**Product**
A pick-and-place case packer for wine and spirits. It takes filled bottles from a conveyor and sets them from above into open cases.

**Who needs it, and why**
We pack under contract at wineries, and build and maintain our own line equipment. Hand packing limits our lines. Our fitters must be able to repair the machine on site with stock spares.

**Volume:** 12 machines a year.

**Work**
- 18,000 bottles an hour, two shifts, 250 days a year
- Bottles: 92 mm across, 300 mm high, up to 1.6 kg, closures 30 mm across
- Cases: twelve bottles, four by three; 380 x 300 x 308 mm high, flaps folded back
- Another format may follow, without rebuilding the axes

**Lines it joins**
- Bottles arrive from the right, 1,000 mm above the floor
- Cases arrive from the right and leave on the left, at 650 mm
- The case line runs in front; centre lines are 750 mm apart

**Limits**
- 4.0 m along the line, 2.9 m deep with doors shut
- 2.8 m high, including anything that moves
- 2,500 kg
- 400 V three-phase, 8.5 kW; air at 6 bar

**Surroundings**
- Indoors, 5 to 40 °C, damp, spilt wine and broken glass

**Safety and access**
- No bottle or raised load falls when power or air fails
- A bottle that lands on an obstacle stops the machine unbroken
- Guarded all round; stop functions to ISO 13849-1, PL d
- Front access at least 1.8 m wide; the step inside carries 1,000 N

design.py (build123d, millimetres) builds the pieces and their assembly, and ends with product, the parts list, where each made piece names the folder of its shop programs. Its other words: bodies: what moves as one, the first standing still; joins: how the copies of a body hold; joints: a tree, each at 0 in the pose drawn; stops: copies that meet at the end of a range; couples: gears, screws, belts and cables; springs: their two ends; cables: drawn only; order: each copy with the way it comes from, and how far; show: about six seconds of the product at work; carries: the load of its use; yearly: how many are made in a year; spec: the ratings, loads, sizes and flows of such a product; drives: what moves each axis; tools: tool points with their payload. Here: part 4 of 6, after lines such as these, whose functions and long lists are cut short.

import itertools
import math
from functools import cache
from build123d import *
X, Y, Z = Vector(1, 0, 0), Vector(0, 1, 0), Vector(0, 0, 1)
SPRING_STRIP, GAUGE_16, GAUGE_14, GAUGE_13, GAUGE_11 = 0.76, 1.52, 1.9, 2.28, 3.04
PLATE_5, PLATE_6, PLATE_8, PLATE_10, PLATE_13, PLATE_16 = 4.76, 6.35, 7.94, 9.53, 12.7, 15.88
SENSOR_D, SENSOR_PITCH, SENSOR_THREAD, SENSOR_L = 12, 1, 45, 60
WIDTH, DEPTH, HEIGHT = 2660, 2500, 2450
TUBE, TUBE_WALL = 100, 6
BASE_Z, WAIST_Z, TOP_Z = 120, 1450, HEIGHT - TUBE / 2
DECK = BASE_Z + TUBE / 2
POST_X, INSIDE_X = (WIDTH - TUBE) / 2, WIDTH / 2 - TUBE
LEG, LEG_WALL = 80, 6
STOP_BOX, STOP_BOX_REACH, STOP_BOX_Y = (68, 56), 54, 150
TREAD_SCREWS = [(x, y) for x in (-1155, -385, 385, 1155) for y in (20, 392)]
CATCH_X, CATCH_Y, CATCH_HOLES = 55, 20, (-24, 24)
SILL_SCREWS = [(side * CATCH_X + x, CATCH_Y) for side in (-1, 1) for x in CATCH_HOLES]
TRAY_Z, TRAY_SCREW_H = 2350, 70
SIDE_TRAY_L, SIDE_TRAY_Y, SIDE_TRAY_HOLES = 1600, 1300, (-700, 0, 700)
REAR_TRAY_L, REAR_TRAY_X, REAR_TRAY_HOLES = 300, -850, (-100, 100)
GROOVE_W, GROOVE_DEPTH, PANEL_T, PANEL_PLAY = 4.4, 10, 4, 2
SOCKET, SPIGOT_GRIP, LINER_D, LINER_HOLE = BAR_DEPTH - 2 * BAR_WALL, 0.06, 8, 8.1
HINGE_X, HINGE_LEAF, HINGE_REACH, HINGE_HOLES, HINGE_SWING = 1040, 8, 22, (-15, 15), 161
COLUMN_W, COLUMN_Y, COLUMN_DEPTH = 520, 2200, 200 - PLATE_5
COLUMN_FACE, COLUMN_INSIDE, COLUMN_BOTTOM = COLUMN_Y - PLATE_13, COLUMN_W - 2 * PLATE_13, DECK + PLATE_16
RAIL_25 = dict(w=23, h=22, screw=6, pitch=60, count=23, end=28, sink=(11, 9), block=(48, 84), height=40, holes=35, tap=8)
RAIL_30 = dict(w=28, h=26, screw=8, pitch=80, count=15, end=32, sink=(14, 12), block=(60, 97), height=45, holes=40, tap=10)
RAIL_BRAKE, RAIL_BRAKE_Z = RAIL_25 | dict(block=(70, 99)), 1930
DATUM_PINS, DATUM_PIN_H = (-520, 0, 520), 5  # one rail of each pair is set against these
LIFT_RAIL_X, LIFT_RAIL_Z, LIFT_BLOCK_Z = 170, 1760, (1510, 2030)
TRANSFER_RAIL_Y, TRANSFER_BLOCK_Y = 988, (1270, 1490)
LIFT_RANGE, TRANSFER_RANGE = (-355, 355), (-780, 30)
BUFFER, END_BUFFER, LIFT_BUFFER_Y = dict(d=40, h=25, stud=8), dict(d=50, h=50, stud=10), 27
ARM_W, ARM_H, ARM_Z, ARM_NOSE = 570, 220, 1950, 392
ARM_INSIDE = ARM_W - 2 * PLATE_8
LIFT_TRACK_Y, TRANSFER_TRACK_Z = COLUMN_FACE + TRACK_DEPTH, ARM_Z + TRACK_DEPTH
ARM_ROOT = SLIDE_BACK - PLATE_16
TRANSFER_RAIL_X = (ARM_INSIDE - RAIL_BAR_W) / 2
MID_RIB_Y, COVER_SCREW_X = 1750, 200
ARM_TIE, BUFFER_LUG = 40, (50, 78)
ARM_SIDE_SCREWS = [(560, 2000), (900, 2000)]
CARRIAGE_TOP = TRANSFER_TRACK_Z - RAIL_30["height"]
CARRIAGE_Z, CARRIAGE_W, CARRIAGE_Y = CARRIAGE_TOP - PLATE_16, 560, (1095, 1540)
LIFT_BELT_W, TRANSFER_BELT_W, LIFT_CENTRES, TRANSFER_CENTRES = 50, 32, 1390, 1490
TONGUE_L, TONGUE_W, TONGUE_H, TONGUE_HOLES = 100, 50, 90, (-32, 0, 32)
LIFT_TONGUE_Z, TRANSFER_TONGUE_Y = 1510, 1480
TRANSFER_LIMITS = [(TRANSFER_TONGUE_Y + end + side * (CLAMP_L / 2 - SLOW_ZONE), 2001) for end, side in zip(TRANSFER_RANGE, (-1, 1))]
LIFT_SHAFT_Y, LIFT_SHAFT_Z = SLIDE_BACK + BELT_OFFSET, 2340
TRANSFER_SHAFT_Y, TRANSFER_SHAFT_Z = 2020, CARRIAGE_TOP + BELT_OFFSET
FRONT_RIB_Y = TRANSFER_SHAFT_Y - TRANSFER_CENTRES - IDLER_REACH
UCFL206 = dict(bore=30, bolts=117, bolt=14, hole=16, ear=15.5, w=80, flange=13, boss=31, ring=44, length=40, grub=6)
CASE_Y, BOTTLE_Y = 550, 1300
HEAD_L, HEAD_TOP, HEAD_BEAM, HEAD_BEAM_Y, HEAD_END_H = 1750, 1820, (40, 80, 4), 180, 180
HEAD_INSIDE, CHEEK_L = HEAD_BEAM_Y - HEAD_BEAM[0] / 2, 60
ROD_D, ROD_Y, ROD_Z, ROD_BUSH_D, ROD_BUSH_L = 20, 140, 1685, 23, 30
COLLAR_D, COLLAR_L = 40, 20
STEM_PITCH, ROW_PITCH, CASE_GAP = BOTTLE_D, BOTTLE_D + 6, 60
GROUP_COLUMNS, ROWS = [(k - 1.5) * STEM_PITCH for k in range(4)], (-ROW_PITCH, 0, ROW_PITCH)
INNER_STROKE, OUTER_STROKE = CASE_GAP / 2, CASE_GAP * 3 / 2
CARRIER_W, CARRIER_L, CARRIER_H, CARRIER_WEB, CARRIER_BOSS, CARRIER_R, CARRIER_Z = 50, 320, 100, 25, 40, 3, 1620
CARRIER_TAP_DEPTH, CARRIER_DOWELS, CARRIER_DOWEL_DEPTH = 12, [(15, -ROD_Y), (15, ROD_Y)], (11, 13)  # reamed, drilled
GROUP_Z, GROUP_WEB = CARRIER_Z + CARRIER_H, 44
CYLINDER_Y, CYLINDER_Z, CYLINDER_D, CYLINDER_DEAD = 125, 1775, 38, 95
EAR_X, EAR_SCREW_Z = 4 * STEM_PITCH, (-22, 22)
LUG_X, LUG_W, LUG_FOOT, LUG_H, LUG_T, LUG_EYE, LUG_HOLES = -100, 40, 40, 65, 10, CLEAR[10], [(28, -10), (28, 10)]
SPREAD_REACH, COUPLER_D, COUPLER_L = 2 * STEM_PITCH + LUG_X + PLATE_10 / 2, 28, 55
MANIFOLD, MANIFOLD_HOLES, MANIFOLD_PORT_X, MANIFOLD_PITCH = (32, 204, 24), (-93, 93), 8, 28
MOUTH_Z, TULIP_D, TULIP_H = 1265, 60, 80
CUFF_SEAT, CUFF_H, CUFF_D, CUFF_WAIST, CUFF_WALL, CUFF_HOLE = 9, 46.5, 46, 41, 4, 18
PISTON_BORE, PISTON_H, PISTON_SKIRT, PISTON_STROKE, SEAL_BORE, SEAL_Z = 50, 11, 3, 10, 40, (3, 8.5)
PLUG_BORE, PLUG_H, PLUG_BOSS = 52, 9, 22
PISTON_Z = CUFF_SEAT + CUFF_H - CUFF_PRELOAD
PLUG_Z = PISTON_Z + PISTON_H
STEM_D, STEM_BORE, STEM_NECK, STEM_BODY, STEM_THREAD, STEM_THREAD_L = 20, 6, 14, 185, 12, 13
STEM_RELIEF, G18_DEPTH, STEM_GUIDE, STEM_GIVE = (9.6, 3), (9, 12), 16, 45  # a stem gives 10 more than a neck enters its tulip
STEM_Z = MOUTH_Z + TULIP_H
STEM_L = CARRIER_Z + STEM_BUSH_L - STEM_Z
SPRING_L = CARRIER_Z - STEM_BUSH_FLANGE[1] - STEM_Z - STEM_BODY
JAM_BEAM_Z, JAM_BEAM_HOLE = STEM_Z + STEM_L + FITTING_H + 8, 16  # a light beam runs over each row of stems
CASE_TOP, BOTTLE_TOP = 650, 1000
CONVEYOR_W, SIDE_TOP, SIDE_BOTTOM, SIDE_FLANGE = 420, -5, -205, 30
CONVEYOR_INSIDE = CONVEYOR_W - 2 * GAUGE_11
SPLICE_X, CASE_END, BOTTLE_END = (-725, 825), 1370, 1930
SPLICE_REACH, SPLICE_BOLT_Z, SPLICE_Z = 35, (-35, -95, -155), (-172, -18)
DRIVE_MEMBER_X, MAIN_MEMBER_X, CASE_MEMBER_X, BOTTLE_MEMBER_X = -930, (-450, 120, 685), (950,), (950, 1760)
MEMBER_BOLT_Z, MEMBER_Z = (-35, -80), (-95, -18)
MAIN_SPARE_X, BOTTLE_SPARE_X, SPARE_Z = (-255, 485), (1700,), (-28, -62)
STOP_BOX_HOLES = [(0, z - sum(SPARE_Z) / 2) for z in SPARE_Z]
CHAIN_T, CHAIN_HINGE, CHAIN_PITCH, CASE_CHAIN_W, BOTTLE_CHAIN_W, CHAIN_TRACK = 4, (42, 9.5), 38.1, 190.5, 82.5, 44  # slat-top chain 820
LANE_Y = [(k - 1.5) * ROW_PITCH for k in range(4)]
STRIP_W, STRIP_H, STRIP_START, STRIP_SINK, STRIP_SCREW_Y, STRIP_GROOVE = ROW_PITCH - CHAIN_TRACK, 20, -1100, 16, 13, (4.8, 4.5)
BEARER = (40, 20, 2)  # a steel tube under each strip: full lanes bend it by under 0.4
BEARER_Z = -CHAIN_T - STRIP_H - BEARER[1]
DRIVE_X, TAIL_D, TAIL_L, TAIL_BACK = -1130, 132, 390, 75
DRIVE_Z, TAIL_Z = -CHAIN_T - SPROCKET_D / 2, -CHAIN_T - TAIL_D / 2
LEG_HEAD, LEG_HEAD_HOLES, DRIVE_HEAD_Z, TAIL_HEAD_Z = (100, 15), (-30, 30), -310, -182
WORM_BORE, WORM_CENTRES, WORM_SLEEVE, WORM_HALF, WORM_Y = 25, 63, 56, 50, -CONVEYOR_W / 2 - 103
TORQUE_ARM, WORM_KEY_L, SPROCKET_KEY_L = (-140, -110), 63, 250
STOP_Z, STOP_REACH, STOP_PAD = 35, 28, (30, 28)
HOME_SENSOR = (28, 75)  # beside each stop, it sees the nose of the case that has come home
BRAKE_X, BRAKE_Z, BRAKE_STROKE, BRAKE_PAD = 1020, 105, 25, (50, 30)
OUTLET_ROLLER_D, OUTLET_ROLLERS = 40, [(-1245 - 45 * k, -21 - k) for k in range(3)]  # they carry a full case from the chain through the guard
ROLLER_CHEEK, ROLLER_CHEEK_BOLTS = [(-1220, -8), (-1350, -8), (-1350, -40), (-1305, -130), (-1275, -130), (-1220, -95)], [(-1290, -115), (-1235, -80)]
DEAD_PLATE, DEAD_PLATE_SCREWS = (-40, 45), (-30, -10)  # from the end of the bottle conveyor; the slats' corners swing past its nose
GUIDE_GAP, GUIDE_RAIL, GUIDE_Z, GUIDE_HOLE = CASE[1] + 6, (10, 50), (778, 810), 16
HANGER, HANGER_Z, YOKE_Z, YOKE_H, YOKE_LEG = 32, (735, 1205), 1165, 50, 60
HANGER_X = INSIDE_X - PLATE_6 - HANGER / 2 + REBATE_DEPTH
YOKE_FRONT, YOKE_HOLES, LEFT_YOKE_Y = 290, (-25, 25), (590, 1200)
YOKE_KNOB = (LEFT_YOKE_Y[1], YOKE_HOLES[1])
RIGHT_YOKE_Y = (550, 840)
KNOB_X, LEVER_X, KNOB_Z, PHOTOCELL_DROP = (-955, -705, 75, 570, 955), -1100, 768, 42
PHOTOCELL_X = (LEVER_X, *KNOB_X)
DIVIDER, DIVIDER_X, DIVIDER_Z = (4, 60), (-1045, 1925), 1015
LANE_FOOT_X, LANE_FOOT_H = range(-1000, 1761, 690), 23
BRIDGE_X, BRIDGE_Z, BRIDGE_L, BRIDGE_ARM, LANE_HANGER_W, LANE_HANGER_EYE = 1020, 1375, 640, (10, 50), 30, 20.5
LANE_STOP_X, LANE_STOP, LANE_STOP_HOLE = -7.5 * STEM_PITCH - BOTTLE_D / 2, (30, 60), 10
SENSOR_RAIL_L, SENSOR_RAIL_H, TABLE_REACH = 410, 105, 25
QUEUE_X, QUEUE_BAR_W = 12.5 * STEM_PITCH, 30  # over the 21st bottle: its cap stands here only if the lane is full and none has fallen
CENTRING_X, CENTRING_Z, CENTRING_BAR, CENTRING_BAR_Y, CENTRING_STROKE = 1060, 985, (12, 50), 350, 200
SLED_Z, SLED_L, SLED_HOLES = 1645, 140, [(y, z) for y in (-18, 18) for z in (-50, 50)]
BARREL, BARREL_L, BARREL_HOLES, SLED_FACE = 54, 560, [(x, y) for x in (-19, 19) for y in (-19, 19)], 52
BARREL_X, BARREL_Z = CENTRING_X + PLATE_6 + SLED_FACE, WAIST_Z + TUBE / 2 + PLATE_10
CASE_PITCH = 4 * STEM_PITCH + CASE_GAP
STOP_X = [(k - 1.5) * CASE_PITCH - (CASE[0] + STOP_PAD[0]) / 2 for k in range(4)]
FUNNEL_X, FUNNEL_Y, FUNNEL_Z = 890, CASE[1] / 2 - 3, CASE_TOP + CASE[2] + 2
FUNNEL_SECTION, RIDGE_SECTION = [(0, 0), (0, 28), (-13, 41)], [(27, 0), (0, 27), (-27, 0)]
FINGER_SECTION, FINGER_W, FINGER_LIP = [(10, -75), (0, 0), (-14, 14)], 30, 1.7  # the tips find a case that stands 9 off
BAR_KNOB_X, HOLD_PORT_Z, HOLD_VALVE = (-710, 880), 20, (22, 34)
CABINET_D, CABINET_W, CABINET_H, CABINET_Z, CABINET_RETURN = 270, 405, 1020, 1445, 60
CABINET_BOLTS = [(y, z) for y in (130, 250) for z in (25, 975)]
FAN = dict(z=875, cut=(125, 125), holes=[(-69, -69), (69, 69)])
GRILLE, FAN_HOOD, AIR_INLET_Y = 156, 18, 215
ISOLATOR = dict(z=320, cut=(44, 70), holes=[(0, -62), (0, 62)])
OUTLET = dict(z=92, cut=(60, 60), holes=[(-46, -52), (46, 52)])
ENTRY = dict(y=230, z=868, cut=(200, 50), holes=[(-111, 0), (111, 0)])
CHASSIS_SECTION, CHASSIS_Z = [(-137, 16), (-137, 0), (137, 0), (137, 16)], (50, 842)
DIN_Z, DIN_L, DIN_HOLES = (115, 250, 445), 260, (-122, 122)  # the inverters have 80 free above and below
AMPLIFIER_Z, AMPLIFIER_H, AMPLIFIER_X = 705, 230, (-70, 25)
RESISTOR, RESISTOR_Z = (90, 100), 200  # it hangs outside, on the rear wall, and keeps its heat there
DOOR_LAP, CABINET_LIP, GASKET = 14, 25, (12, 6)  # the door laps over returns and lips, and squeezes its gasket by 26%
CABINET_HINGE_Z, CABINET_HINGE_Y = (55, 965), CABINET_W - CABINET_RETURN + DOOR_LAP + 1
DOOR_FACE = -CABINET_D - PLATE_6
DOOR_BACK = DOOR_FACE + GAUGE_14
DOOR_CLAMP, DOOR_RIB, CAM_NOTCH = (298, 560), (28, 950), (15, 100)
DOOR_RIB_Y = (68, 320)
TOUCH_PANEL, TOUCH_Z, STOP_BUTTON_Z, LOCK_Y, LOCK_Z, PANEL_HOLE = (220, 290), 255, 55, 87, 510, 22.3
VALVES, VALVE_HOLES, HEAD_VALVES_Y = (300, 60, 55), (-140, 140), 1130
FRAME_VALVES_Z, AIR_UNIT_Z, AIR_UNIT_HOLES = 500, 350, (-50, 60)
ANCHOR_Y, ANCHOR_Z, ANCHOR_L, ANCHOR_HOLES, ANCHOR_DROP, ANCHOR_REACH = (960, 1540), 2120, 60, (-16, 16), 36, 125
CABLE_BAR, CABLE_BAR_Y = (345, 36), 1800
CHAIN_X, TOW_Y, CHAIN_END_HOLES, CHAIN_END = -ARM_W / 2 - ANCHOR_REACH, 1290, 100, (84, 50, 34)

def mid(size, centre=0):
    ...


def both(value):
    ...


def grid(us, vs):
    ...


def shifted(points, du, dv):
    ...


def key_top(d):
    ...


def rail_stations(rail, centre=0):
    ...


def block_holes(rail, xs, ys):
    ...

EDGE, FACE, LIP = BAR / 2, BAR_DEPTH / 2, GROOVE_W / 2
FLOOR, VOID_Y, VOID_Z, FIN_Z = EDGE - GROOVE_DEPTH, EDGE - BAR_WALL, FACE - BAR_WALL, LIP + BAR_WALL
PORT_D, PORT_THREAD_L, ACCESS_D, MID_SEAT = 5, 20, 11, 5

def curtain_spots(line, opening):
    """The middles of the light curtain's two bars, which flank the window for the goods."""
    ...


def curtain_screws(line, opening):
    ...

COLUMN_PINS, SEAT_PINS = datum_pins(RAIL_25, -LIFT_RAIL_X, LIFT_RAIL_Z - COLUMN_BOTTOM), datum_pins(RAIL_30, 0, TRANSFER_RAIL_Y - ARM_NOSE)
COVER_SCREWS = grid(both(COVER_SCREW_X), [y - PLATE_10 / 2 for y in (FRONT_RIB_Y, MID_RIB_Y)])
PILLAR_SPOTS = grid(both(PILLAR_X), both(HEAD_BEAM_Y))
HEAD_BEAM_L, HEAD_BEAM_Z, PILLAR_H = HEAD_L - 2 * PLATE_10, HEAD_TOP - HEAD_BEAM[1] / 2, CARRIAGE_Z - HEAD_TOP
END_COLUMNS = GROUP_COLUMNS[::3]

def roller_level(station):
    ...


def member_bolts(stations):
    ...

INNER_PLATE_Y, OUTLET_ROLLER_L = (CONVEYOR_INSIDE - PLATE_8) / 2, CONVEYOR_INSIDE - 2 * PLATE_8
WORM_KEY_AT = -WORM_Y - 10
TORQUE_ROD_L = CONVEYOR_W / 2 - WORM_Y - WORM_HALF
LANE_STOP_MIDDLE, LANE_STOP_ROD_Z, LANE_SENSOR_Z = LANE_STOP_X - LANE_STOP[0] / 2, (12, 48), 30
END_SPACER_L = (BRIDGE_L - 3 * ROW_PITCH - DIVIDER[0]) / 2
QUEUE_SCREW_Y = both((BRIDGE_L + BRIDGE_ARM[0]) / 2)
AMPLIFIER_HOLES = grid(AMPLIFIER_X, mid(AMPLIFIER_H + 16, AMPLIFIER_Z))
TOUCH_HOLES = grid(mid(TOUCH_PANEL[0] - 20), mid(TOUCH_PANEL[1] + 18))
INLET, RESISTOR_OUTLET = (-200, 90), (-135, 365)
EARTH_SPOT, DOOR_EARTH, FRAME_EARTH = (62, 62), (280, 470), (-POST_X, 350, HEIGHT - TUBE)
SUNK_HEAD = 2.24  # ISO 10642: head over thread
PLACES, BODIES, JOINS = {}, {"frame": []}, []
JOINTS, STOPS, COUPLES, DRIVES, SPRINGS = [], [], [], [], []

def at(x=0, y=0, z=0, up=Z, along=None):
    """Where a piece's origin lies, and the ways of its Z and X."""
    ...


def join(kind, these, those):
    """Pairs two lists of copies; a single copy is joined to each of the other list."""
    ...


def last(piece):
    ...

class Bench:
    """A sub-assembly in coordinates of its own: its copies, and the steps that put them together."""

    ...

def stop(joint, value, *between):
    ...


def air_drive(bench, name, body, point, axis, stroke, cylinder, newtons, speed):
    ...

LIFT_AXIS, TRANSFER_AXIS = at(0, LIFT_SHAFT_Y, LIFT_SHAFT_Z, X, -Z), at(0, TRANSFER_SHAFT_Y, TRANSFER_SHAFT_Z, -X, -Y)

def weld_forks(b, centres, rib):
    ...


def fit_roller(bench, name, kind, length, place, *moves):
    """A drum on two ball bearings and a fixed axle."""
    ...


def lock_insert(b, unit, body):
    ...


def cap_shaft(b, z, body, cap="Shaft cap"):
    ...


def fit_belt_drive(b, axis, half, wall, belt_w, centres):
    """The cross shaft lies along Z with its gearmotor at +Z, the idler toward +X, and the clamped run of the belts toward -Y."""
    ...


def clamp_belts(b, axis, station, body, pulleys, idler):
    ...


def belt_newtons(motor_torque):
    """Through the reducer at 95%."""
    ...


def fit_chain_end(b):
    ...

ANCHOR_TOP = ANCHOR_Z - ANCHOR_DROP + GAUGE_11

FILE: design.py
def fit_arm(machine, lift_buffers):
    # The controller lets the head go below the pick height only when it stands spread over the cases
    machine.joint("lift", "slide", "arm", (0, COLUMN_FACE, LIFT_RAIL_Z), Z, range=list(LIFT_RANGE), after={"transfer": CASE_Y - BOTTLE_Y, **SPREAD})
    motor, *wheels = fit_belt_drive(machine.within(LIFT_AXIS), "lift", COLUMN_W / 2, PLATE_13, LIFT_BELT_W, LIFT_CENTRES)
    DRIVES.append({"joint": "lift", "by": motor, "rated": belt_newtons(15.9), "peak": belt_newtons(32), "speed": 1000, "brake": True})
    arm, b = machine.within(body="arm"), machine.aside(body="arm")
    # Springs shut the two rail brakes when their air goes: they hold the arm with 5000 N, past shaft, belts and motor brake
    runners = [("Lift block", LIFT_BLOCK_Z[0]), ("Rail brake", RAIL_BRAKE_Z), ("Lift block", LIFT_BLOCK_Z[1])]
    for piece, z in runners:
        arm.put(piece, [at(x, LIFT_TRACK_Y, z, -Y, X) for x in both(LIFT_RAIL_X)], Z * 1000)
    slide = b.put("Slide plate", [at(0, ARM_ROOT, ARM_Z)])
    seats = b.put("Rail seat", [at(x, ARM_NOSE, ARM_Z) for x in both(TRANSFER_RAIL_X)], -Y * 50)
    tie_y, lug_y = TRANSFER_TONGUE_Y - TONGUE_L / 2 + TRANSFER_RANGE[0] - END_BUFFER["h"], CARRIAGE_Y[1] + TRANSFER_RANGE[1] + BUFFER["h"]
    join("weld", seats, slide)
    join("weld", seats, b.put("Arm tie", [at(0, tie_y, ARM_Z)], Z * 50))
    front_rib, middle_rib = b.put("Arm front rib", [at(0, FRONT_RIB_Y, ARM_Z)], Z * 50), b.put("Arm middle rib", [at(0, MID_RIB_Y, ARM_Z)], Z * 50)
    weld_forks(b.within(TRANSFER_AXIS), TRANSFER_CENTRES, front_rib)
    sides = b.put("Arm motor side", [at(-ARM_W / 2, ARM_NOSE, ARM_Z)], -X * 50) + b.put("Arm bearing side", [at(ARM_INSIDE / 2, ARM_NOSE, ARM_Z)], X * 50)
    for plate in (slide, seats, front_rib, middle_rib):
        join("weld", sides, plate)
    join("weld", b.put("Cable bar", [at(-ARM_W / 2, CABLE_BAR_Y, ARM_Z)], -X * 30), sides[:1])
    join("weld", seats, b.put("Buffer lug", [at(x, lug_y, TRANSFER_TRACK_Z) for x in both(TRANSFER_RAIL_X)], -Z * 50))  # once the tracks are ground
    arm.mount("arm", b, -Y * 50, Z * 1100)
    arm.screws("Cap screw M6x22", [(x, ARM_ROOT, z) for x, z in block_holes(RAIL_25, both(LIFT_RAIL_X), [z for _, z in runners])], -Y)
    arm.screws("Button screw M6x12", [(ARM_W / 2, y, z) for y, z in ARM_SIDE_SCREWS], X)
    tongue = clamp_belts(machine.within(LIFT_AXIS), "lift", LIFT_SHAFT_Z - LIFT_TONGUE_Z, "arm", *wheels)
    for value, cushion in zip(LIFT_RANGE, lift_buffers):
        stop("lift", value, tongue, cushion)

    arm.joint("transfer", "slide", "carriage", (0, BOTTLE_Y, ARM_Z), Y, range=list(TRANSFER_RANGE))
    front_buffer = arm.put("End buffer", [at(0, tie_y, ARM_Z + ARM_TIE / 2, Y)], Y * 20)
    rear_buffers = arm.put("Buffer", [at(x, lug_y, CARRIAGE_Z + PLATE_16 / 2, -Y) for x in both(TRANSFER_RAIL_X)], -Y * 20)
    arm.dowels([(x + TRANSFER_RAIL_X, ARM_NOSE + y, TRANSFER_TRACK_Z - DATUM_PIN_H) for x, y in SEAT_PINS], -Z, seats[1:])
    arm.put("Transfer rail", [at(x, TRANSFER_RAIL_Y, TRANSFER_TRACK_Z, -Z, X) for x in both(TRANSFER_RAIL_X)], -Y * 1200)
    seat = TRANSFER_TRACK_Z - RAIL_30["h"] + RAIL_30["sink"][1]
    arm.screws("Cap screw M8x25", [(x, y, seat) for x, y in grid(both(TRANSFER_RAIL_X), rail_stations(RAIL_30, TRANSFER_RAIL_Y))], -Z)
    motor, *wheels = fit_belt_drive(arm.within(TRANSFER_AXIS), "transfer", ARM_W / 2, PLATE_8, TRANSFER_BELT_W, TRANSFER_CENTRES)
    DRIVES.append({"joint": "transfer", "by": motor, "rated": belt_newtons(4.8), "peak": belt_newtons(12), "speed": 1000, "brake": True})
    carriage = machine.within(body="carriage")
    carriage.put("Transfer block", [at(x, y, TRANSFER_TRACK_Z, -Z, X) for x, y in grid(both(TRANSFER_RAIL_X), TRANSFER_BLOCK_Y)], -Y * 1150)
    plate = carriage.put("Carriage plate", [at(0, BOTTLE_Y, CARRIAGE_Z)], -Z * 60)
    carriage.screws("Cap screw M8x25", [(x, y, CARRIAGE_Z) for x, y in block_holes(RAIL_30, both(TRANSFER_RAIL_X), TRANSFER_BLOCK_Y)], -Z)
    tongue = clamp_belts(arm.within(TRANSFER_AXIS), "transfer", TRANSFER_SHAFT_Y - TRANSFER_TONGUE_Y, "carriage", *wheels)
    stop("transfer", TRANSFER_RANGE[0], tongue, *front_buffer)
    stop("transfer", TRANSFER_RANGE[1], *plate, rear_buffers[0])
    carriage.put("Valve terminal", [at(0, HEAD_VALVES_Y, CARRIAGE_Z, -Z, -X)], -Z * 30)
    carriage.screws("Cap screw M6x40", [(x, HEAD_VALVES_Y, CARRIAGE_Z - 28) for x in VALVE_HOLES], -Z)
    fit_chain_end(carriage.within(at(CHAIN_X, TOW_Y, CARRIAGE_TOP)))
    arm.put("Sensor", [at(SENSOR_THREAD - ARM_W / 2, y, z, -X) for y, z in TRANSFER_LIMITS], -X * 60)
    arm.put("Sensor nut", [at(-ARM_INSIDE / 2, y, z, X) for y, z in TRANSFER_LIMITS], X * 45)
    for y in ANCHOR_Y:
        arm.put("Anchor bracket", [at(-ARM_W / 2, y, ANCHOR_Z)], -X * 30)
        arm.screws("Cap screw M6x12", [(-ARM_W / 2 - GAUGE_11, y + dy, ANCHOR_Z) for dy in ANCHOR_HOLES], -X)
        fit_chain_end(arm.within(at(CHAIN_X, y, ANCHOR_TOP)))
        arm.nuts(6, [(x, y, ANCHOR_Z - ANCHOR_DROP) for x in mid(CHAIN_END_HOLES, CHAIN_X)], -Z)


# name, side of the head, middle of the group, lane of its cylinder, stroke
GROUPS = [(f"{hand} {rank}", side, columns * STEM_PITCH, lane, stroke)
          for rank, columns, lane, stroke in (("inner", 2, 1, INNER_STROKE), ("outer", 6, -1, OUTER_STROKE)) for hand, side in (("left", -1), ("right", 1))]
SPREAD = {f"{name} spread": stroke for name, *_, stroke in GROUPS}
TULIP_SPOTS = grid(GROUP_COLUMNS, ROWS)
GROUP_TOP = GROUP_Z + PLATE_6


def port_way(x, y):
    """The elbows of the outer rows face the middle; those of the middle row face one way at its two ends and the other way between them."""
    return Y * math.copysign(1, -y if y else abs(x) - STEM_PITCH)


def fit_tulips(group):
    """A stem whose bottle lands on something yields against its spring, and within 11 mm breaks its row's beam, which stops the lift.

    The head comes down at 600 mm/s, and stands 22 mm later. The cuff is the spring that returns the piston.
    """
    numbers = [len(PLACES.get("Stem", ())) + k + 1 for k in range(len(TULIP_SPOTS))]

    def each(bench, piece, z, *moves, body="tulip"):
        bench.step([bench.add(piece, [at(x, y, z, along=port_way(x, y))], f"{body} {n}")[0] for (x, y), n in zip(TULIP_SPOTS, numbers)], *moves)

    b, pistons, plugs = group.aside(), group.aside(), group.aside()
    each(b, "Tulip sleeve", MOUTH_Z)
    each(b, "Tulip cuff", MOUTH_Z + CUFF_SEAT, Z * TULIP_H)
    each(pistons, "Tulip piston", MOUTH_Z + PISTON_Z, body="piston")
    each(pistons, "Cup seal", MOUTH_Z + PISTON_Z + SEAL_Z[0], Z * 15, body="piston")
    b.mount(f"{group.body} pistons", pistons, Z * 40)
    each(plugs, "Tulip plug", MOUTH_Z + PLUG_Z)
    each(plugs, "Plug O ring", MOUTH_Z + PLUG_Z + PLUG_H / 2, -Z * 15)
    b.mount(f"{group.body} plugs", plugs, Z * 25)
    each(b, "Snap ring", MOUTH_Z + PLUG_Z + PLUG_H, Z * 15)
    each(b, "Stem", STEM_Z, Z * 20)
    each(b, "Stem spring", STEM_Z + STEM_BODY, Z * 120)
    group.mount(f"{group.body} tulips", b, -Z * 60)
    each(group, "Tube fitting", STEM_Z + STEM_L, Z * 15)
    for (x, y), n in zip(TULIP_SPOTS, numbers):
        tulip, give, grip = group.within(at(x, y), f"tulip {n}"), f"stem {n}", f"grip {n}"
        group.joint(give, "slide", tulip.body, (x, y, CARRIER_Z), Z, range=[0, STEM_GIVE])
        stop(give, 0, f"Tube fitting-{n}", f"Stem bush-{n}")
        stop(give, STEM_GIVE, f"Stem-{n}", f"Stem bush-{n}")
        seat = STEM_Z + STEM_BODY
        SPRINGS.append({"copy": f"Stem spring-{n}", "from": [tulip.body, tulip.point(0, 0, seat)], "to": [group.body, tulip.point(0, 0, seat + SPRING_L)]})
        air_drive(tulip, grip, f"piston {n}", (0, 0, MOUTH_Z + PISTON_Z), -Z, PISTON_STROKE, [f"Tulip sleeve-{n}", f"Tulip piston-{n}"], 590, 50)
        join("glue", [f"Stem-{n}"], [f"Tulip plug-{n}"])  # anaerobic sealant locks the thread and keeps the air in
        stop(grip, 0, f"Tulip piston-{n}", f"Tulip plug-{n}")
        stop(grip, PISTON_STROKE, f"Tulip piston-{n}", f"Tulip sleeve-{n}")
        SPRINGS.append({"copy": f"Tulip cuff-{n}", "from": [tulip.body, tulip.point(0, 0, MOUTH_Z + CUFF_SEAT)],
                        "to": [f"piston {n}", tulip.point(0, 0, MOUTH_Z + PISTON_Z)]})


def fit_head(machine):
    head = machine.aside(at(0, BOTTLE_Y), "carriage")
    centre = head.put("Head centre plate", [at(0, 0, HEAD_TOP)])
    beams = head.put("Head beam", [at(0, side * HEAD_BEAM_Y, HEAD_BEAM_Z, along=X * side) for side in both(1)], Z * 100)
    join("weld", beams, centre)
    for side in both(1):
        join("weld", beams, head.put("Head end plate", [at(side * (HEAD_L - PLATE_10) / 2, 0, HEAD_TOP)], X * side * 30))
        join("weld", beams, head.put("Head cheek", [at(side * HEAD_BEAM_L / 2, y, HEAD_TOP - HEAD_BEAM[1], along=-X * side) for y in both(HEAD_BEAM_Y + 14)], -Z * 110))
    for name, side, middle, lane, stroke in GROUPS:
        body, rank, y = f"{name} group", name.split()[1].capitalize(), lane * CYLINDER_Y
        station = head.within(at(side * middle, along=X * side))
        seat = station
        if rank == "Outer":
            seat = station.aside()
            seat.put("Cylinder ear", [at(EAR_X - middle, y, CYLINDER_Z, along=-X)])
        cylinder = seat.unit(f"{rank} spread cylinder", f"{rank} spread rod", at(LUG_X - SPREAD_REACH, y, CYLINDER_Z, X, Z), body, -X * 115)
        seat.put("Nose nut", [at(LUG_X - SPREAD_REACH + PLATE_10, y, CYLINDER_Z, X, Z)], X * 110)
        seat.put("Rod coupler", [at(LUG_X - COUPLER_L, y, CYLINDER_Z, X, Z)], X * 25, body=body)
        if rank == "Outer":
            station.mount(f"{name} cylinder", seat, Z * 100)
            station.screws("Cap screw M5x12", [(EAR_X - middle, -HEAD_INSIDE - HEAD_BEAM[2], CYLINDER_Z + z) for z in EAR_SCREW_Z], -Y, room=50)
        air_drive(station, f"{name} spread", body, (0, ROD_Y, ROD_Z), X, stroke, cylinder, 480, 200)
        for value in (0, stroke):
            stop(f"{name} spread", value, *cylinder[::-1])
    for name, side, middle, lane, stroke in GROUPS:
        body, y, station = f"{name} group", lane * CYLINDER_Y, head.within(at(side * middle, along=X * side))
        group = station.aside(body=body)
        carriers = group.put("Carrier", [at(x, 0, CARRIER_Z) for x in GROUP_COLUMNS])
        # A group runs on its two end carriers, which are bushed first and dowelled in line; the rods pass the other two with 1.5 all round
        for x, carrier in zip(END_COLUMNS, carriers[::3]):
            join("press", group.put("Rod bush", [at(x, rod, ROD_Z, X) for rod in both(ROD_Y)], X * math.copysign(CARRIER_W, x)), [carrier])
        bushes = group.put("Stem bush", [at(x, row, CARRIER_Z) for x, row in TULIP_SPOTS], -Z * 35)
        join("press", bushes, [carriers[GROUP_COLUMNS.index(x)] for x, _ in TULIP_SPOTS])
        group.put("Group plate", [at(0, 0, GROUP_Z if lane > 0 else GROUP_TOP, Z * lane, X)], Z * 20)
        for x, carrier in zip(END_COLUMNS, carriers[::3]):
            group.dowels([(*spot, GROUP_TOP) for spot in shifted(CARRIER_DOWELS, x, 0)], Z, [carrier])
        group.screws("Cap screw M6x16", [(*spot, GROUP_TOP) for spot in grid(GROUP_COLUMNS, both(ROD_Y))], Z)
        fit_tulips(group)
        group.put("Group lug", [at(LUG_X, y, GROUP_TOP)], Z * 20)
        group.screws("Cap screw M5x16", [(*spot, GROUP_TOP + LUG_T) for spot in shifted(LUG_HOLES, LUG_X, y)], Z)
        group.put("Manifold", [at(0, 0, GROUP_TOP)], Z * 20)
        group.screws("Cap screw M5x30", [(0, end, GROUP_TOP + MANIFOLD[2]) for end in MANIFOLD_HOLES], Z)
        station.mount(body, group, X * 25, -Z * 200)
        station.nuts(10, [(LUG_X + LUG_T, y, CYLINDER_Z)], X, body)
    collars = grid(both(7.5 * STEM_PITCH + OUTER_STROKE + (CARRIER_W + COLLAR_L) / 2), both(ROD_Y))
    head.put("Stop collar", [at(x, y, ROD_Z, X, -Z) for x, y in collars], -Z * 100)
    head.put("Slide rod", [at(0, y, ROD_Z, X) for y in both(ROD_Y)], X * (HEAD_L + 20))
    for side, y in grid(both(1), both(ROD_Y)):
        cap_shaft(head.within(at(0, y, ROD_Z, X * side)), HEAD_L / 2, "carriage")
    head.screws("Set screw M6x12", [(x, y, ROD_Z - ROD_D / 2 - 12) for x, y in collars], -Z)
    for side, piece in zip(both(1), ("Beam sender", "Beam receiver")):
        head.put(piece, [at(side * (HEAD_L / 2 - SENSOR_THREAD), y, JAM_BEAM_Z, X * side) for y in ROWS], X * side * SENSOR_L)
        head.put("Sensor nut", [at(side * HEAD_BEAM_L / 2, y, JAM_BEAM_Z, -X * side) for y in ROWS], -X * side * SENSOR_THREAD)
    head.put("Head pillar", [at(x, y, HEAD_TOP) for x, y in PILLAR_SPOTS], Z * 20)
    head.screws("Cap screw M10x25", [(x, y, HEAD_TOP - HEAD_BEAM[2]) for x, y in PILLAR_SPOTS], -Z, room=90)
    machine.mount("head", head, -Z * 90, -Y * 1600)
    for x, y in PILLAR_SPOTS:
        cap_shaft(machine.within(at(x, BOTTLE_Y + y)), CARRIAGE_TOP, "carriage")
    machine.put("Arm cover", [at(0, ARM_NOSE, ARM_Z + ARM_H)], Z * 520, body="arm")
    machine.screws("Button screw M5x10", [(x, y, ARM_Z + ARM_H + GAUGE_16) for x, y in COVER_SCREWS], Z, "arm")


def fit_conveyor(machine, line, y, top, end, tail_members, chain_y, brackets):
    """brackets: (side, station) -> piece and its way of X, for what shares the bolts of a cross member."""
    b, name, body = machine.within(at(0, y, top)), line.capitalize(), f"{line} chain"
    outside, inside = CONVEYOR_W / 2, CONVEYOR_INSIDE / 2
    stations = [DRIVE_MEMBER_X, *MAIN_MEMBER_X, *tail_members]
    shaft_line = b.within(at(DRIVE_X, 0, DRIVE_Z, -Y, Z))

    def wall(side):
        out, face = Y * side, "front" if side < 0 else "rear"
        b.put("Tail plate", [at(end, side * INNER_PLATE_Y)], out * 30)
        b.put("Drive plate", [at(DRIVE_X, side * (outside + inside) / 2, DRIVE_Z)], out * (180 if side < 0 else 30))
        b.put(f"{name} {face} side", [at(SPLICE_X[1], side * outside, along=-X * side)], out * 40)
        b.put("Splice plate", [at(x, side * INNER_PLATE_Y) for x in SPLICE_X], Z * 200)
        b.put(f"Main {face} side", [at(SPLICE_X[0], side * outside, along=-X * side)], out * 40)
        splices = [x + dx for x, dx in grid(SPLICE_X, both(SPLICE_REACH))] + [end - SPLICE_REACH]
        b.screws("Hex bolt M8x12", [(x, side * outside, z) for x, z in grid(splices, SPLICE_BOLT_Z)], out)
        b.screws("Hex bolt M8x20", [(x + dx, side * outside, z) for x, z in ((-POST_X, DRIVE_HEAD_Z), (POST_X, TAIL_HEAD_Z)) for dx in LEG_HEAD_HOLES], out)

    def bolt_up(side):
        out, shared = Y * side, []
        for (hand, x), (piece, along) in brackets.items():
            if hand == side:
                b.put(piece, [at(x, side * (outside + PLATE_13 / 2), along=along)], out * 20)
                shared += grid([x], MEMBER_BOLT_Z)
        if shared:
            b.screws("Hex bolt M8x30", [(x, side * (outside + PLATE_13), z) for x, z in shared], out)
        b.screws("Hex bolt M8x20", [(x, side * outside, z) for x, z in member_bolts(stations) if (x, z) not in shared], out)
        seat = b.within(at(DRIVE_X, side * outside, DRIVE_Z, out, X))
        seat.unit("Flange bearing 30", "Bearing insert 30", at(), body, Z * (180 if side < 0 else 30))
        seat.screws("Hex bolt M14x30", [(x, 0, UCFL206["flange"]) for x in mid(UCFL206["bolts"])], Z)
        seat.nuts(14, [(x, 0, -GAUGE_11) for x in mid(UCFL206["bolts"])], -Z)
        return seat

    wall(1)
    b.put("Cross member", [at(x) for x in stations[:-1]], Z * 120)
    b.put("Anchor member", [at(stations[-1])], Z * 120)
    b.put("Roller rod", [at(x, 0, roller_level(x), Y) for x in stations], -Y * 30)
    for k, x in enumerate(stations, 1):
        roller, centre = f"{line} return roller {k}", (x, 0, roller_level(x))
        b.put("Snub sleeve" if x == DRIVE_MEMBER_X else "Return sleeve", [at(*centre, Y)], -Y * CONVEYOR_W, body=roller)
        b.joint(roller, "hinge", roller, centre, Y)
    seats = [bolt_up(1)]
    shaft = shaft_line.aside(body=body)
    shaft.put("Conveyor shaft", [at()])
    shaft.put("Sprocket key", [at()], X * 20)
    sprockets = {}
    for z in sorted(chain_y, key=abs):
        side = math.copysign(1, z)
        sprockets[-z] = shaft.put("Chain sprocket", [at(0, 0, z, -Z * side, X)], Z * side * 380)[0]
        shaft.screws("Set screw M6x12", [(key_top(UCFL206["bore"]) + 12, 0, z - side * 22)], X)
    b.mount(f"{line} shaft", shaft, -Y * 60, Z * 310)
    tail = fit_roller(b, f"{line} tail", "Tail", TAIL_L, at(end - TAIL_BACK, 0, TAIL_Z, -Y), -Y * 30)
    wall(-1)
    for seat in seats + [bolt_up(-1)]:
        lock_insert(seat, UCFL206, body)
    b.put(f"{name} strip bearer", [at(stations[-1], strip, BEARER_Z + BEARER[1] / 2) for strip in LANE_Y], Z * 60)
    b.put(f"{name} wear strip", [at(stations[-1], strip, -CHAIN_T) for strip in LANE_Y], Z * 40)
    b.screws("Countersunk screw M6x50", [(stations[-1], strip + STRIP_SCREW_Y, -CHAIN_T - (STRIP_SINK - 6 * SUNK_HEAD) / 2) for strip in LANE_Y], Z)
    if line == "case":
        fit_case_stops(b)
        fit_outlet_rollers(b)
    chains = b.wind(f"{name} chain", [at(0, track) for track in chain_y])
    shaft_line.put("Worm key", [at(0, 0, WORM_KEY_AT)], X * 20, body=body)
    rod = b.within(at(DRIVE_X + TORQUE_ARM[0], outside, DRIVE_Z + TORQUE_ARM[1], Y, -X))
    rod.put("Torque rod", [at(0, 0, -TORQUE_ROD_L / 2)], Z * (TORQUE_ROD_L + 10))
    rod.put("Stop collar", [at(0, 0, -CONVEYOR_W - COLLAR_L / 2)], -Z * 70)
    rod.screws("Set screw M6x12", [(ROD_D / 2 + 12, 0, -CONVEYOR_W - COLLAR_L / 2)], X)
    cap_shaft(rod, 0, "frame")
    motor = b.step(b.add("Worm gearmotor", [at(DRIVE_X, WORM_Y, DRIVE_Z)]) + shaft_line.add("Worm gearmotor output", [at(0, 0, -WORM_Y)], body), -Y * 115, X * 300)
    rod.screws("Cap screw M10x25", [(0, 0, -TORQUE_ROD_L - 6)], -Z)
    cap_shaft(shaft_line, WORM_SLEEVE - WORM_Y, body)
    shaft_line.joint(body, "hinge", body, (0, 0, 0), Z)
    for track, chain in zip(chain_y, chains):
        COUPLES.append({"follows": f"{line} tail", "drive": body, "between": [tail, sprockets[track]], "belt": chain})
    DRIVES.append({"joint": body, "by": motor, "rated": 110, "peak": 165, "speed": 200 if line == "case" else 165})


CASE_STOPS = [f"case stop {k + 1}" for k in range(len(STOP_X))]


def fit_pusher(b, name, kind, x, level, stroke, newtons):
    """A cylinder with a pad, on a bracket on the rear side of the conveyor."""
    wall = CONVEYOR_W / 2
    b.put(f"{kind} bracket", [at(x, wall + PLATE_8 / 2)], Y * 20)
    b.screws("Hex bolt M8x20", [(x, wall + PLATE_8, z) for z in SPARE_Z], Y)
    b.nuts(8, [(x, wall - GAUGE_11, z) for z in SPARE_Z], -Y)
    seat = b.within(at(x, wall + PLATE_8, level, -Y, X))
    cylinder = seat.unit(f"{kind} cylinder", f"{kind} rod", at(), name, -Z * 50)
    seat.put("Nose nut", [at(0, 0, PLATE_8)], Z * 50)
    seat.put(f"{kind} pad", [at(0, 0, STOP_REACH)], Z * 25, body=name)
    air_drive(seat, name, name, (0, 0, 0), Z, stroke, cylinder, newtons, 200)
    for value in (0, stroke):
        stop(name, value, *cylinder[::-1])


def fit_case_stops(b):
    """The brake holds each case against the front guide until the one before is 150 ahead; a stop needs a gap of 68.

    Each stop comes out in the gap behind the case that has just passed it, so that the four stand under the four groups.
    """
    for name, x in zip(CASE_STOPS, STOP_X):
        fit_pusher(b, name, "Stop", x, STOP_Z, OUTER_STROKE, 480)
        fit_sensor(b.within(at(x + HOME_SENSOR[0], CONVEYOR_W / 2 + PLATE_8, HOME_SENSOR[1], Y)), PLATE_8)
    fit_pusher(b, "case brake", "Case brake", BRAKE_X, BRAKE_Z, BRAKE_STROKE, 100)  # at 1.5 bar, which an empty case bears


def fit_sensor(seat, thickness):
    """Screwed home in a plate whose back lies at z = 0."""
    seat.put("Sensor", [at(0, 0, -SENSOR_THREAD)], Z * SENSOR_L)
    seat.put("Sensor nut", [at(0, 0, -thickness, -Z)], -Z * SENSOR_THREAD)


def fit_outlet_rollers(b):
    for side in both(1):
        b.put("Roller cheek", [at(0, side * INNER_PLATE_Y)], Z * 140)
        b.screws("Hex bolt M8x12", [(x, side * CONVEYOR_W / 2, z) for x, z in ROLLER_CHEEK_BOLTS], Y * side)
    for k, (x, z) in enumerate(OUTLET_ROLLERS, 1):
        name = f"outlet roller {k}"
        b.unit("Outlet roller axle", "Outlet roller", at(x, 0, z, Y), name, Z * 60)
        b.joint(name, "hinge", name, (x, 0, z), Y)
    for side in both(1):
        b.screws("Hex bolt M8x20", [(x, side * CONVEYOR_INSIDE / 2, z) for x, z in OUTLET_ROLLERS], Y * side)


def fit_case_guides(b):
    hangers = mid(GUIDE_GAP + 2 * GUIDE_RAIL[0] + HANGER, CASE_Y)
    for side, piece, legs in ((-1, "Left guide yoke", LEFT_YOKE_Y), (1, "Right guide yoke", RIGHT_YOKE_Y)):
        b.put(piece, [at(side * (INSIDE_X - PLATE_6 / 2), CASE_Y, YOKE_Z)], -X * side * 300)
        b.screws("Cap screw M6x16", [(side * (INSIDE_X - PLATE_6), y, WAIST_Z + z) for y, z in grid(legs, YOKE_HOLES) if (y, z) != YOKE_KNOB], -X * side)
        b.put("Guide hanger", [at(side * HANGER_X, y, YOKE_Z, along=X * side) for y in hangers], -X * side * 20)
        b.put("Clamp lever", [at(side * (HANGER_X - HANGER / 2), y, YOKE_Z, -X * side, Vector(0, 2, -1)) for y in hangers], -X * side * 55)
        b.nuts(10, [(side * INSIDE_X, y, YOKE_Z) for y in hangers], X * side)
    b.put("Small star knob", [at(PLATE_6 - INSIDE_X, YOKE_KNOB[0], WAIST_Z + YOKE_KNOB[1], X)], X * 20)
    for side, piece, y, z in zip(both(1), ("Front case guide", "Rear case guide"), hangers, GUIDE_Z):
        b.put(piece, [at(0, CASE_Y + side * (GUIDE_GAP + GUIDE_RAIL[0]) / 2, z)], -Y * side * 30)
        b.screws("Cap screw M6x40", [(x, y + side * HANGER / 2, z + dz) for x, dz in grid(both(HANGER_X), both(GUIDE_HOLE))], Y * side)
    b.put("Photocell tab", [at(x, GUIDE_FRONT, KNOB_Z) for x in PHOTOCELL_X], -Y * 20)
    b.put("Short star knob", [at(x, GUIDE_FRONT - GAUGE_11, KNOB_Z, -Y) for x in KNOB_X], -Y * 20)
    b.put("Short clamp lever", [at(LEVER_X, GUIDE_FRONT - GAUGE_11, KNOB_Z, -Y, Vector(1, 0, 2))], -Y * 20)
    b.put("Sensor", [at(x, GUIDE_FRONT + 6, KNOB_Z - PHOTOCELL_DROP, -Y) for x in PHOTOCELL_X], -Y * 20)
    b.put("Sensor nut", [at(x, GUIDE_FRONT, KNOB_Z - PHOTOCELL_DROP, Y) for x in PHOTOCELL_X], Y * 20)


GUIDE_FRONT = CASE_Y - GUIDE_GAP / 2 - GUIDE_RAIL[0]
TABLE_SENSOR = (MAIN_MEMBER_X[0] - SENSOR_RAIL_L / 2, BOTTLE_Y - CONVEYOR_W / 2 + TABLE_REACH, BOTTLE_TOP + SENSOR_RAIL_H)
QUEUE_Z = BRIDGE_Z + BRIDGE_ARM[1] / 2 + PLATE_6


def fit_lanes(machine):
    b, bridges = machine.aside(at(0, BOTTLE_Y)), both(BRIDGE_X)
    b.put("Bridge rod", [at(x, 0, BRIDGE_Z, Y) for x in bridges])
    b.put("Lane end spacer", [at(x, (END_SPACER_L - BRIDGE_L) / 2, BRIDGE_Z, Y) for x in bridges], -Y * 200)
    for k, y in enumerate(LANE_Y):
        if k:
            b.put("Lane spacer", [at(x, y - ROW_PITCH / 2, BRIDGE_Z, Y) for x in bridges], Y * 500)
        lane = b.aside(at(0, y))
        divider = lane.put("Lane divider", [at(0, 0, DIVIDER_Z)])
        join("weld", lane.put("Lane hanger", [at(x, 0, BRIDGE_Z) for x in bridges], Z * 20), divider)
        join("weld", lane.put("Lane foot", [at(x, 0, DIVIDER_Z) for x in LANE_FOOT_X], -Z * 20), divider)
        b.mount(f"divider {k + 1}", lane, Y * 500)
    b.put("Lane end spacer", [at(x, (BRIDGE_L - END_SPACER_L) / 2, BRIDGE_Z, Y) for x in bridges], Y * 200)
    b.put("Lane stop", [at(LANE_STOP_MIDDLE, y, DIVIDER_Z) for y in ROWS], Z * 80)
    b.screws("Threaded rod M8x320", [(LANE_STOP_MIDDLE, 160, DIVIDER_Z + z) for z in LANE_STOP_ROD_Z], Y)
    for side in both(1):
        b.nuts(8, [(LANE_STOP_MIDDLE, side * (LANE_Y[-1] + DIVIDER[0] / 2), DIVIDER_Z + z) for z in LANE_STOP_ROD_Z], Y * side)
    b.put("Sensor", [at(LANE_STOP_X - 2, y, DIVIDER_Z + LANE_SENSOR_Z, -X) for y in ROWS], -X * 40)
    machine.mount("lanes", b, Z * 5, X * 3100)
    for side in both(1):
        machine.put("Long star knob", [at(x, BOTTLE_Y + side * (BRIDGE_L / 2 + BRIDGE_ARM[0]), BRIDGE_Z, Y * side) for x in bridges], Y * side * 30)
    tail = machine.within(at(BOTTLE_END, BOTTLE_Y, BOTTLE_TOP + SIDE_TOP + PLATE_5))
    tail.put("Dead plate", [at()], X * 120)
    tail.screws("Countersunk screw M4x12", [(x, y, 0) for x, y in grid(DEAD_PLATE_SCREWS, both(INNER_PLATE_Y))], Z)
    bar = machine.within(at(QUEUE_X, BOTTLE_Y, QUEUE_Z))
    bar.put("Queue bar", [at(0, 0, -PLATE_6)], Z * 30)
    bar.screws("Cap screw M5x16", [(0, y, 0) for y in QUEUE_SCREW_Y], Z)
    for y in ROWS:
        fit_sensor(bar.within(at(0, y)), PLATE_6)
    seat = machine.within(at(*TABLE_SENSOR, -Y))
    seat.put("Sensor", [at()], Z * 45)
    seat.put("Sensor nut", [at(0, 0, TABLE_REACH, -Z)], -Z * (TABLE_REACH + 5))

def fit_centring_frame(machine):
    body = "centring frame"
    line, b = machine.within(at(0, CASE_Y)), machine.aside(at(0, CASE_Y), body)
    for side in both(1):
        seat = line.within(at(side * BARREL_X, 0, BARREL_Z, along=X * side))
        cylinder = seat.step(seat.add("Centring cylinder", [at()]) + seat.add("Centring sled", [at(0, 0, SLED_Z - BARREL_Z)], body), Z * 30)
        seat.screws("Cap screw M6x20", [(x, y, -PLATE_10) for x, y in BARREL_HOLES], -Z)
        seat.put("Holding valve", [at(BARREL / 2, 0, HOLD_PORT_Z, X, Z)], X * 15)
    air_drive(line, "centring", body, (BARREL_X, 0, SLED_Z), Z, CENTRING_STROKE, cylinder, 2 * 750, 300)
    for value in (0, CENTRING_STROKE):
        stop("centring", value, *cylinder[::-1])
    ridges = b.put("Funnel ridge", [at(k * CASE_PITCH, 0, FUNNEL_Z, along=Y) for k in range(-2, 3)])
    sides = b.put("Funnel side", [at(0, side * FUNNEL_Y, FUNNEL_Z, along=-X * side) for side in both(1)], Z * 50)
    strap_x = both(FUNNEL_X + PLATE_10 / 2)
    for piece in ridges + b.put("Funnel strap", [at(x, 0, CENTRING_Z) for x in strap_x], Z * 60):
        join("weld", [piece], sides)
    knee = Pos(0, FINGER_LIP, SPRING_STRIP * math.sqrt(2) - FINGER_LIP)  # the fingers are spot welded on the slopes
    for k in range(len(STOP_X)):
        case = b.within(at((k - 1.5) * CASE_PITCH, 0, FUNNEL_Z))
        for side, wall, ridge in zip(both(1), sides, ridges[k:]):
            join("weld", case.put("Funnel finger", [at(x, side * FUNNEL_Y, FUNNEL_SECTION[1][1], along=-X * side) * knee for x in END_COLUMNS], Z * 100), [wall])
            join("weld", case.put("Funnel finger", [at(side * (CASE_PITCH / 2 - RIDGE_SECTION[0][0]), along=Y * side) * knee], Z * 100), [ridge])
    for side in both(1):
        b.put("Centring bar", [at(0, side * CENTRING_BAR_Y, CENTRING_Z)], Y * side * 20)
        b.screws("Cap screw M5x25", [(x, side * (CENTRING_BAR_Y + CENTRING_BAR[0] / 2), CENTRING_Z + z) for x, z in grid(strap_x, both(12))], Y * side)
    for side in both(1):
        b.put("Centring plate", [at(side * CENTRING_X, 0, CENTRING_Z, along=X * side)], X * side * 20)
        b.screws("Cap screw M6x20", [(side * (CENTRING_X + PLATE_6), y, CENTRING_Z + z) for y, z in grid(both(CENTRING_BAR_Y), both(14))], X * side)
    b.put("Small star knob", [at(x, -CENTRING_BAR_Y, CENTRING_Z + CENTRING_BAR[1] / 2) for x in BAR_KNOB_X], Z * 20)
    machine.mount(body, b, -Y * 1000)
    for side in both(1):
        line.screws("Cap screw M6x16", [(side * CENTRING_X, y, SLED_Z + z) for y, z in SLED_HOLES], -X * side, body)


def fit_services(b):
    b.put("Tread plate", [at(0, 0, DECK)], -Y * 450)
    b.screws("Button screw M6x12", [(x, y, DECK + GAUGE_11) for x, y in TREAD_SCREWS], Z)
    b.put("Sill plate", [at(0, 0, DECK + GAUGE_11)], Z * 30)
    b.put("Door catch", [at(x, CATCH_Y, DECK + 2 * GAUGE_11) for x in both(CATCH_X)], Z * 30)
    b.screws("Button screw M6x20", [(x, y, DECK + 2 * GAUGE_11 + 6) for x, y in SILL_SCREWS], Z)
    for piece, place, stations in (("Side tray", at(-INSIDE_X, SIDE_TRAY_Y, TRAY_Z, along=-Y), SIDE_TRAY_HOLES),
                                   ("Rear tray", at(REAR_TRAY_X, DEPTH - TUBE, TRAY_Z, along=-X), REAR_TRAY_HOLES)):
        wall = b.within(place)
        wall.put(piece, [at()], Y * 30)
        wall.screws("Button screw M6x12", [(x, GAUGE_16, TRAY_SCREW_H) for x in stations], Y)
    for side, piece in ((1, "Air service unit"), (-1, "Dump valve")):
        b.put(piece, [at(POST_X + side * LEG / 2, CASE_Y, AIR_UNIT_Z, along=X * side)], X * side * 130)
        b.screws("Cap screw M6x12", [(POST_X + side * (LEG / 2 + 4), CASE_Y, AIR_UNIT_Z + z) for z in AIR_UNIT_HOLES], X * side)
    b.put("Valve terminal", [at(POST_X - LEG / 2, BOTTLE_Y, FRAME_VALVES_Z, -X, -Z)], -X * 30)
    b.screws("Cap screw M6x40", [(POST_X - LEG / 2 - 28, BOTTLE_Y, FRAME_VALVES_Z + z) for z in VALVE_HOLES], -X)


INNER_STOP = at(INSIDE_X, STOP_BOX_Y, WAIST_Z, -X, Y)
INFEED_STOP = at(BOTTLE_SPARE_X[0], BOTTLE_Y + CONVEYOR_W / 2, BOTTLE_TOP + sum(SPARE_Z) / 2, Y, -X)


def fit_stop_boxes(machine):
    way_out = (Z * 300, -X * 400)
    for place, bolt in ((INNER_STOP, "Hex bolt M8x12"), (INFEED_STOP, "Hex bolt M8x20")):  # just inside the doors, and at the infeed
        b = machine.within(place)
        b.put("Stop box", [at()], *way_out)
        b.put(bolt, [at(*spot, 4) for spot in STOP_BOX_HOLES], *way_out)
        b.put("Stop button", [at(STOP_BOX_REACH, 0, STOP_BOX[1])], *way_out)
    b.nuts(8, [(*spot, -GAUGE_11) for spot in STOP_BOX_HOLES], -Z)


# piece: width, height, depth, top-hat rail, places along it
RAIL_GEAR = {"Breaker": (54, 90, 75, 0, [-85]), "Contactor": (45, 85, 95, 0, [-32, 16]), "Terminal block": (64, 60, 55, 0, [76]),
             "Socket breaker": (18, 90, 75, 1, [-102]), "Control breaker": (18, 90, 75, 1, [-83]),
             "Controller": (110, 100, 75, 1, [-16]), "Safety relay": (45, 100, 115, 1, [63]), "Brake relay": (28, 90, 75, 1, [101]),
             "Inverter": (72, 128, 130, 2, [-90, -3]), "Power supply": (60, 125, 125, 2, [85])}
# piece: width, depth
CHASSIS_GEAR = {"Lift amplifier": (100, 170), "Transfer amplifier": (70, 170)}
CHASSIS_FACE = -GAUGE_14 - CHASSIS_SECTION[0][1]


def hinge_screws(b, side, length, thickness, body):
    """In the hinge's coordinates, through the leaf on that side."""
    screws = b.screws(f"Button screw M6x{length}", [(side * HINGE_REACH, 0, z) for z in HINGE_HOLES], -Y, body)
    b.nuts(6, [(side * HINGE_REACH, HINGE_LEAF + thickness, z) for z in HINGE_HOLES], Y, body)
    return screws[0]


def bolt_to_sheet(b, size, length, spots, flange, sheet=GAUGE_14, room=70):
    b.screws(f"Button screw M{size}x{length}", [(*spot, flange) for spot in spots], Z)
    b.put(f"Nut M{size}", [at(*spot, -sheet, -Z) for spot in spots], -Z * room)


def fit_cabinet(machine):
    place = at(-WIDTH / 2, 0, CABINET_Z)
    b, site = machine.aside(place), machine.within(place)
    shell = b.put("Cabinet body", [at()])
    back = b.aside(at(CHASSIS_FACE, CABINET_W / 2, 0, X, Z))
    plate = back.put("Cabinet chassis", [at()])
    join("weld", back.put("Weld nut", [at(z, u, GAUGE_13) for u, z in grid(DIN_HOLES, DIN_Z) + AMPLIFIER_HOLES], Z * 20), plate)
    b.mount("chassis", back, -X * 300)
    join("weld", shell, plate)
    join("weld", shell, b.put("Cabinet floor", [at()], -Z * 20) + b.put("Cabinet roof", [at(0, 0, CABINET_H - PLATE_5)], Z * 20))
    join("weld", shell, b.put("Cabinet lip", [at(-CABINET_D, CABINET_W / 2, z) for z in (0, CABINET_H - CABINET_LIP)], -X * 20))
    floor = b.within(at(-CABINET_D / 2, AIR_INLET_Y, 0, -Z, Y))
    floor.put("Inlet filter", [at()], Z * 30)
    bolt_to_sheet(floor, 4, 20, FAN["holes"], 8, PLATE_5, 30)
    chassis = b.within(at(CHASSIS_FACE, CABINET_W / 2, 0, -X, -Y))
    join("weld", chassis.put("Earth stud", [at(*EARTH_SPOT)], Z * 280), plate)
    rails = chassis.put("Top hat rail", [at(0, z) for z in DIN_Z], Z * 280)
    chassis.screws("Button screw M5x10", [(u, z, 1) for u, z in grid(DIN_HOLES, DIN_Z)], Z)
    for piece, (*_, row, stations) in RAIL_GEAR.items():
        join("snap", chassis.put(piece, [at(u, DIN_Z[row]) for u in stations], Z * 280), [rails[row]])
    for piece, u in zip(CHASSIS_GEAR, AMPLIFIER_X):
        chassis.put(piece, [at(u, AMPLIFIER_Z)], Z * 280)
    chassis.screws("Button screw M5x10", [(u, z, 3) for u, z in AMPLIFIER_HOLES], Z)
    walls = [(piece, fitting, at(-CABINET_D / 2, 0, fitting["z"], -Y, X))
             for piece, fitting in (("Filter fan", FAN), ("Isolator", ISOLATOR), ("Service socket", OUTLET))]
    for piece, fitting, wall in walls + [("Cable entry", ENTRY, at(0, ENTRY["y"], ENTRY["z"], X, Y))]:
        b.within(wall).put(piece, [at()], Z * 70)
        bolt_to_sheet(b.within(wall), 4, 16, fitting["holes"], 8)
    b.put("Supply gland", [at(*spot, 0, -Z) for spot in (INLET, RESISTOR_OUTLET)], -Z * 15)
    rear = b.within(at(-CABINET_D / 2, CABINET_W, RESISTOR_Z, Y, -X))
    rear.put("Braking resistor", [at()], Z * 20)
    bolt_to_sheet(rear, 5, 12, grid([0], mid(AMPLIFIER_H + 16)), 3)
    machine.mount("cabinet", b, -X * 50)
    site.put("Cap screw M6x12", [at(-GAUGE_14, y, z, -X) for y, z in CABINET_BOLTS], -X * 230, Z * 10, -X * 80)

    door = site.aside(body="cabinet door")
    leaf = door.put("Cabinet door", [at(DOOR_FACE)])
    join("weld", door.put("Door rib", [at(DOOR_BACK, y, LOCK_Z) for y in DOOR_RIB_Y], X * 20), leaf)
    join("weld", door.put("Earth stud", [at(DOOR_BACK, *DOOR_EARTH, X, Y)], X * 20), leaf)
    join("glue", door.put("Cable clamp", [at(DOOR_BACK, *DOOR_CLAMP, X, Z)], X * 20), leaf)
    gasket = door.put("Door gasket", [at(DOOR_BACK, CABINET_W / 2, CABINET_H / 2)], X * 40)
    join("glue", gasket, leaf)
    panel, button, lock = [door.within(at(DOOR_FACE, y, z, -X, -Y)) for y, z in ((CABINET_W / 2 - 12, TOUCH_Z), (CABINET_W / 2, STOP_BUTTON_Z), (LOCK_Y, LOCK_Z))]
    panel.put("Touch panel", [at()], Z * 55)
    bolt_to_sheet(panel, 4, 16, TOUCH_HOLES, 8)
    button.put("Stop button", [at()], Z * 55)
    latch = lock.unit("Lock housing", "Lock spindle", at(), "cabinet lock", Z * 20)
    for seat in (button, lock):
        seat.put("Panel nut", [at(0, 0, -GAUGE_14, -Z)], -Z * 50)
    hinges = [at(DOOR_FACE - HINGE_LEAF, CABINET_HINGE_Y, z, -Z, Y) for z in CABINET_HINGE_Z]
    for hinge in hinges:
        door.within(hinge, "frame").unit("Hinge fixed leaf", "Hinge moving leaf", at(), "cabinet door", -Y * 20)
        moving = hinge_screws(door.within(hinge), -1, 16, GAUGE_14, "cabinet door")
    site.put("Hinge packer", hinges, -X * 20)
    site.mount("cabinet door", door, -X * 80)
    for hinge in hinges:
        fixed = hinge_screws(site.within(hinge), 1, 25, PLATE_6 + GAUGE_14, "frame")
    cam = machine.within(lock.base, "cabinet lock")
    cam.put("Lock cam", [at()], -Z * 40)
    cam.steps[-1]["turn"] = {"at": cam.point(0, 0, 0), "axis": cam.way(Z), "angle": 90}  # it goes on once the door hangs, with the lock open
    cam.screws("Cap screw M6x12", [(0, 0, -15.2)], -Z)
    site.within(hinges[0]).joint("cabinet door", "hinge", "cabinet door", (0, 0, 0), Z, range=[0, HINGE_SWING], after={"cabinet lock": 90})
    lock.joint("cabinet lock", "hinge", "cabinet lock", (0, 0, 0), Z, range=[0, 90], holds_by=latch)
    stop("cabinet door", 0, *gasket, *shell)
    stop("cabinet door", HINGE_SWING, moving, fixed)


class Guard(Bench):
    """A flat frame: X runs along the wall and Y up; bars meet at nodes."""

    def bar(self, piece, u, v, along, groove, *moves):
        return self.put(piece, [at(u, v, 0, along.cross(groove), along)], *moves)

    def beam(self, piece, us, v, groove, joint="Corner joint"):
        """A level bar with a joint pressed into each end."""
        bar = self.bar(piece, us[0], v, X, groove)
        joints = [self.bar(joint, u, v, way, groove, -way * 50)[0] for u, way in zip(us, (X, -X))]
        join("press", joints, bar)
        return joints

    def stiles(self, pieces, us, v, joints, way=Y):
        bars = [self.bar(piece, u, v, Y, groove, way * 50)[0] for piece, u, groove in zip(pieces, us, (X, -X))]
        join("press", joints, bars)
        return bars

    def close(self, name, piece, us, v, stiles, joint="Corner joint"):
        head = self.aside()
        joints = head.beam(piece, us, v, -Y, joint)
        join("press", joints, stiles)
        self.mount(name, head, Y * 50)
        return joints

    def glaze(self, piece, u, vs, bar):
        """A panel is bedded in silicone on its lower bar, and grows freely in the other grooves."""
        join("glue", self.put(piece, [at(u, vs[0])], Y * (vs[1] - vs[0])), [last(bar)])

    def butt(self, nodes, way):
        """Screws from the side of way, through an edge bar into the bar that butts against it."""
        self.screws("Cap screw M6x30", [tuple(Vector(node) - way * (SOCKET - VOID_Y)) for node in nodes], way)

    def butt_through_middle(self, nodes, way):
        self.screws("Button screw M6x40", [tuple(Vector(node) + way * MID_SEAT) for node in nodes], way)

    def transom(self, piece, us, v, travel):
        self.bar(piece, us[0], v, X, Y, Y * travel)
        for u, way in zip(us, (-X, X)):
            self.butt([(u, v)], way)

    def field(self, name, bars, us, vs, uprights, panels, joint="Corner joint"):
        """Two level bars, two stiles, the uprights between them, and the panels by their left nodes."""
        level, stile, upright = bars
        stiles = self.stiles([stile] * 2, us, vs[0], self.beam(level, us, vs[0], Y))
        for u in uprights:
            self.bar(upright, u, vs[0], Y, X, Y * 50)
        self.butt(grid(uprights, vs[:1]), -Y)
        for piece, u in panels:
            self.glaze(piece, u, vs, level)
        joints = self.close(name + " top", level, us, vs[1], stiles, joint)
        self.butt(grid(uprights, vs[1:]), Y)
        return joints

    def curtain(self, line, opening, out):
        """On the inside of the pane; it lets the outline of cases and bottles pass, and stops the machine for any other."""
        for piece, spot, way in zip(("Curtain receiver", "Curtain sender"), curtain_spots(line, opening), (X, -X)):
            self.put(piece, [at(*spot, -out * PANEL_T / 2, -Z * out, way)], -Z * out * 20)
        self.screws("Button screw M4x12", [(*spot, out * PANEL_T / 2) for spot in curtain_screws(line, opening)], Z * out)

    def hang(self, machine, name, out, spots):
        site = machine.within(self.base)
        heads = self.liners([(u, v, out * FACE) for u, v in spots], Z * out)
        site.mount(name, self, Z * out * 700)
        site.screws("Button screw M6x40", heads, Z * out)
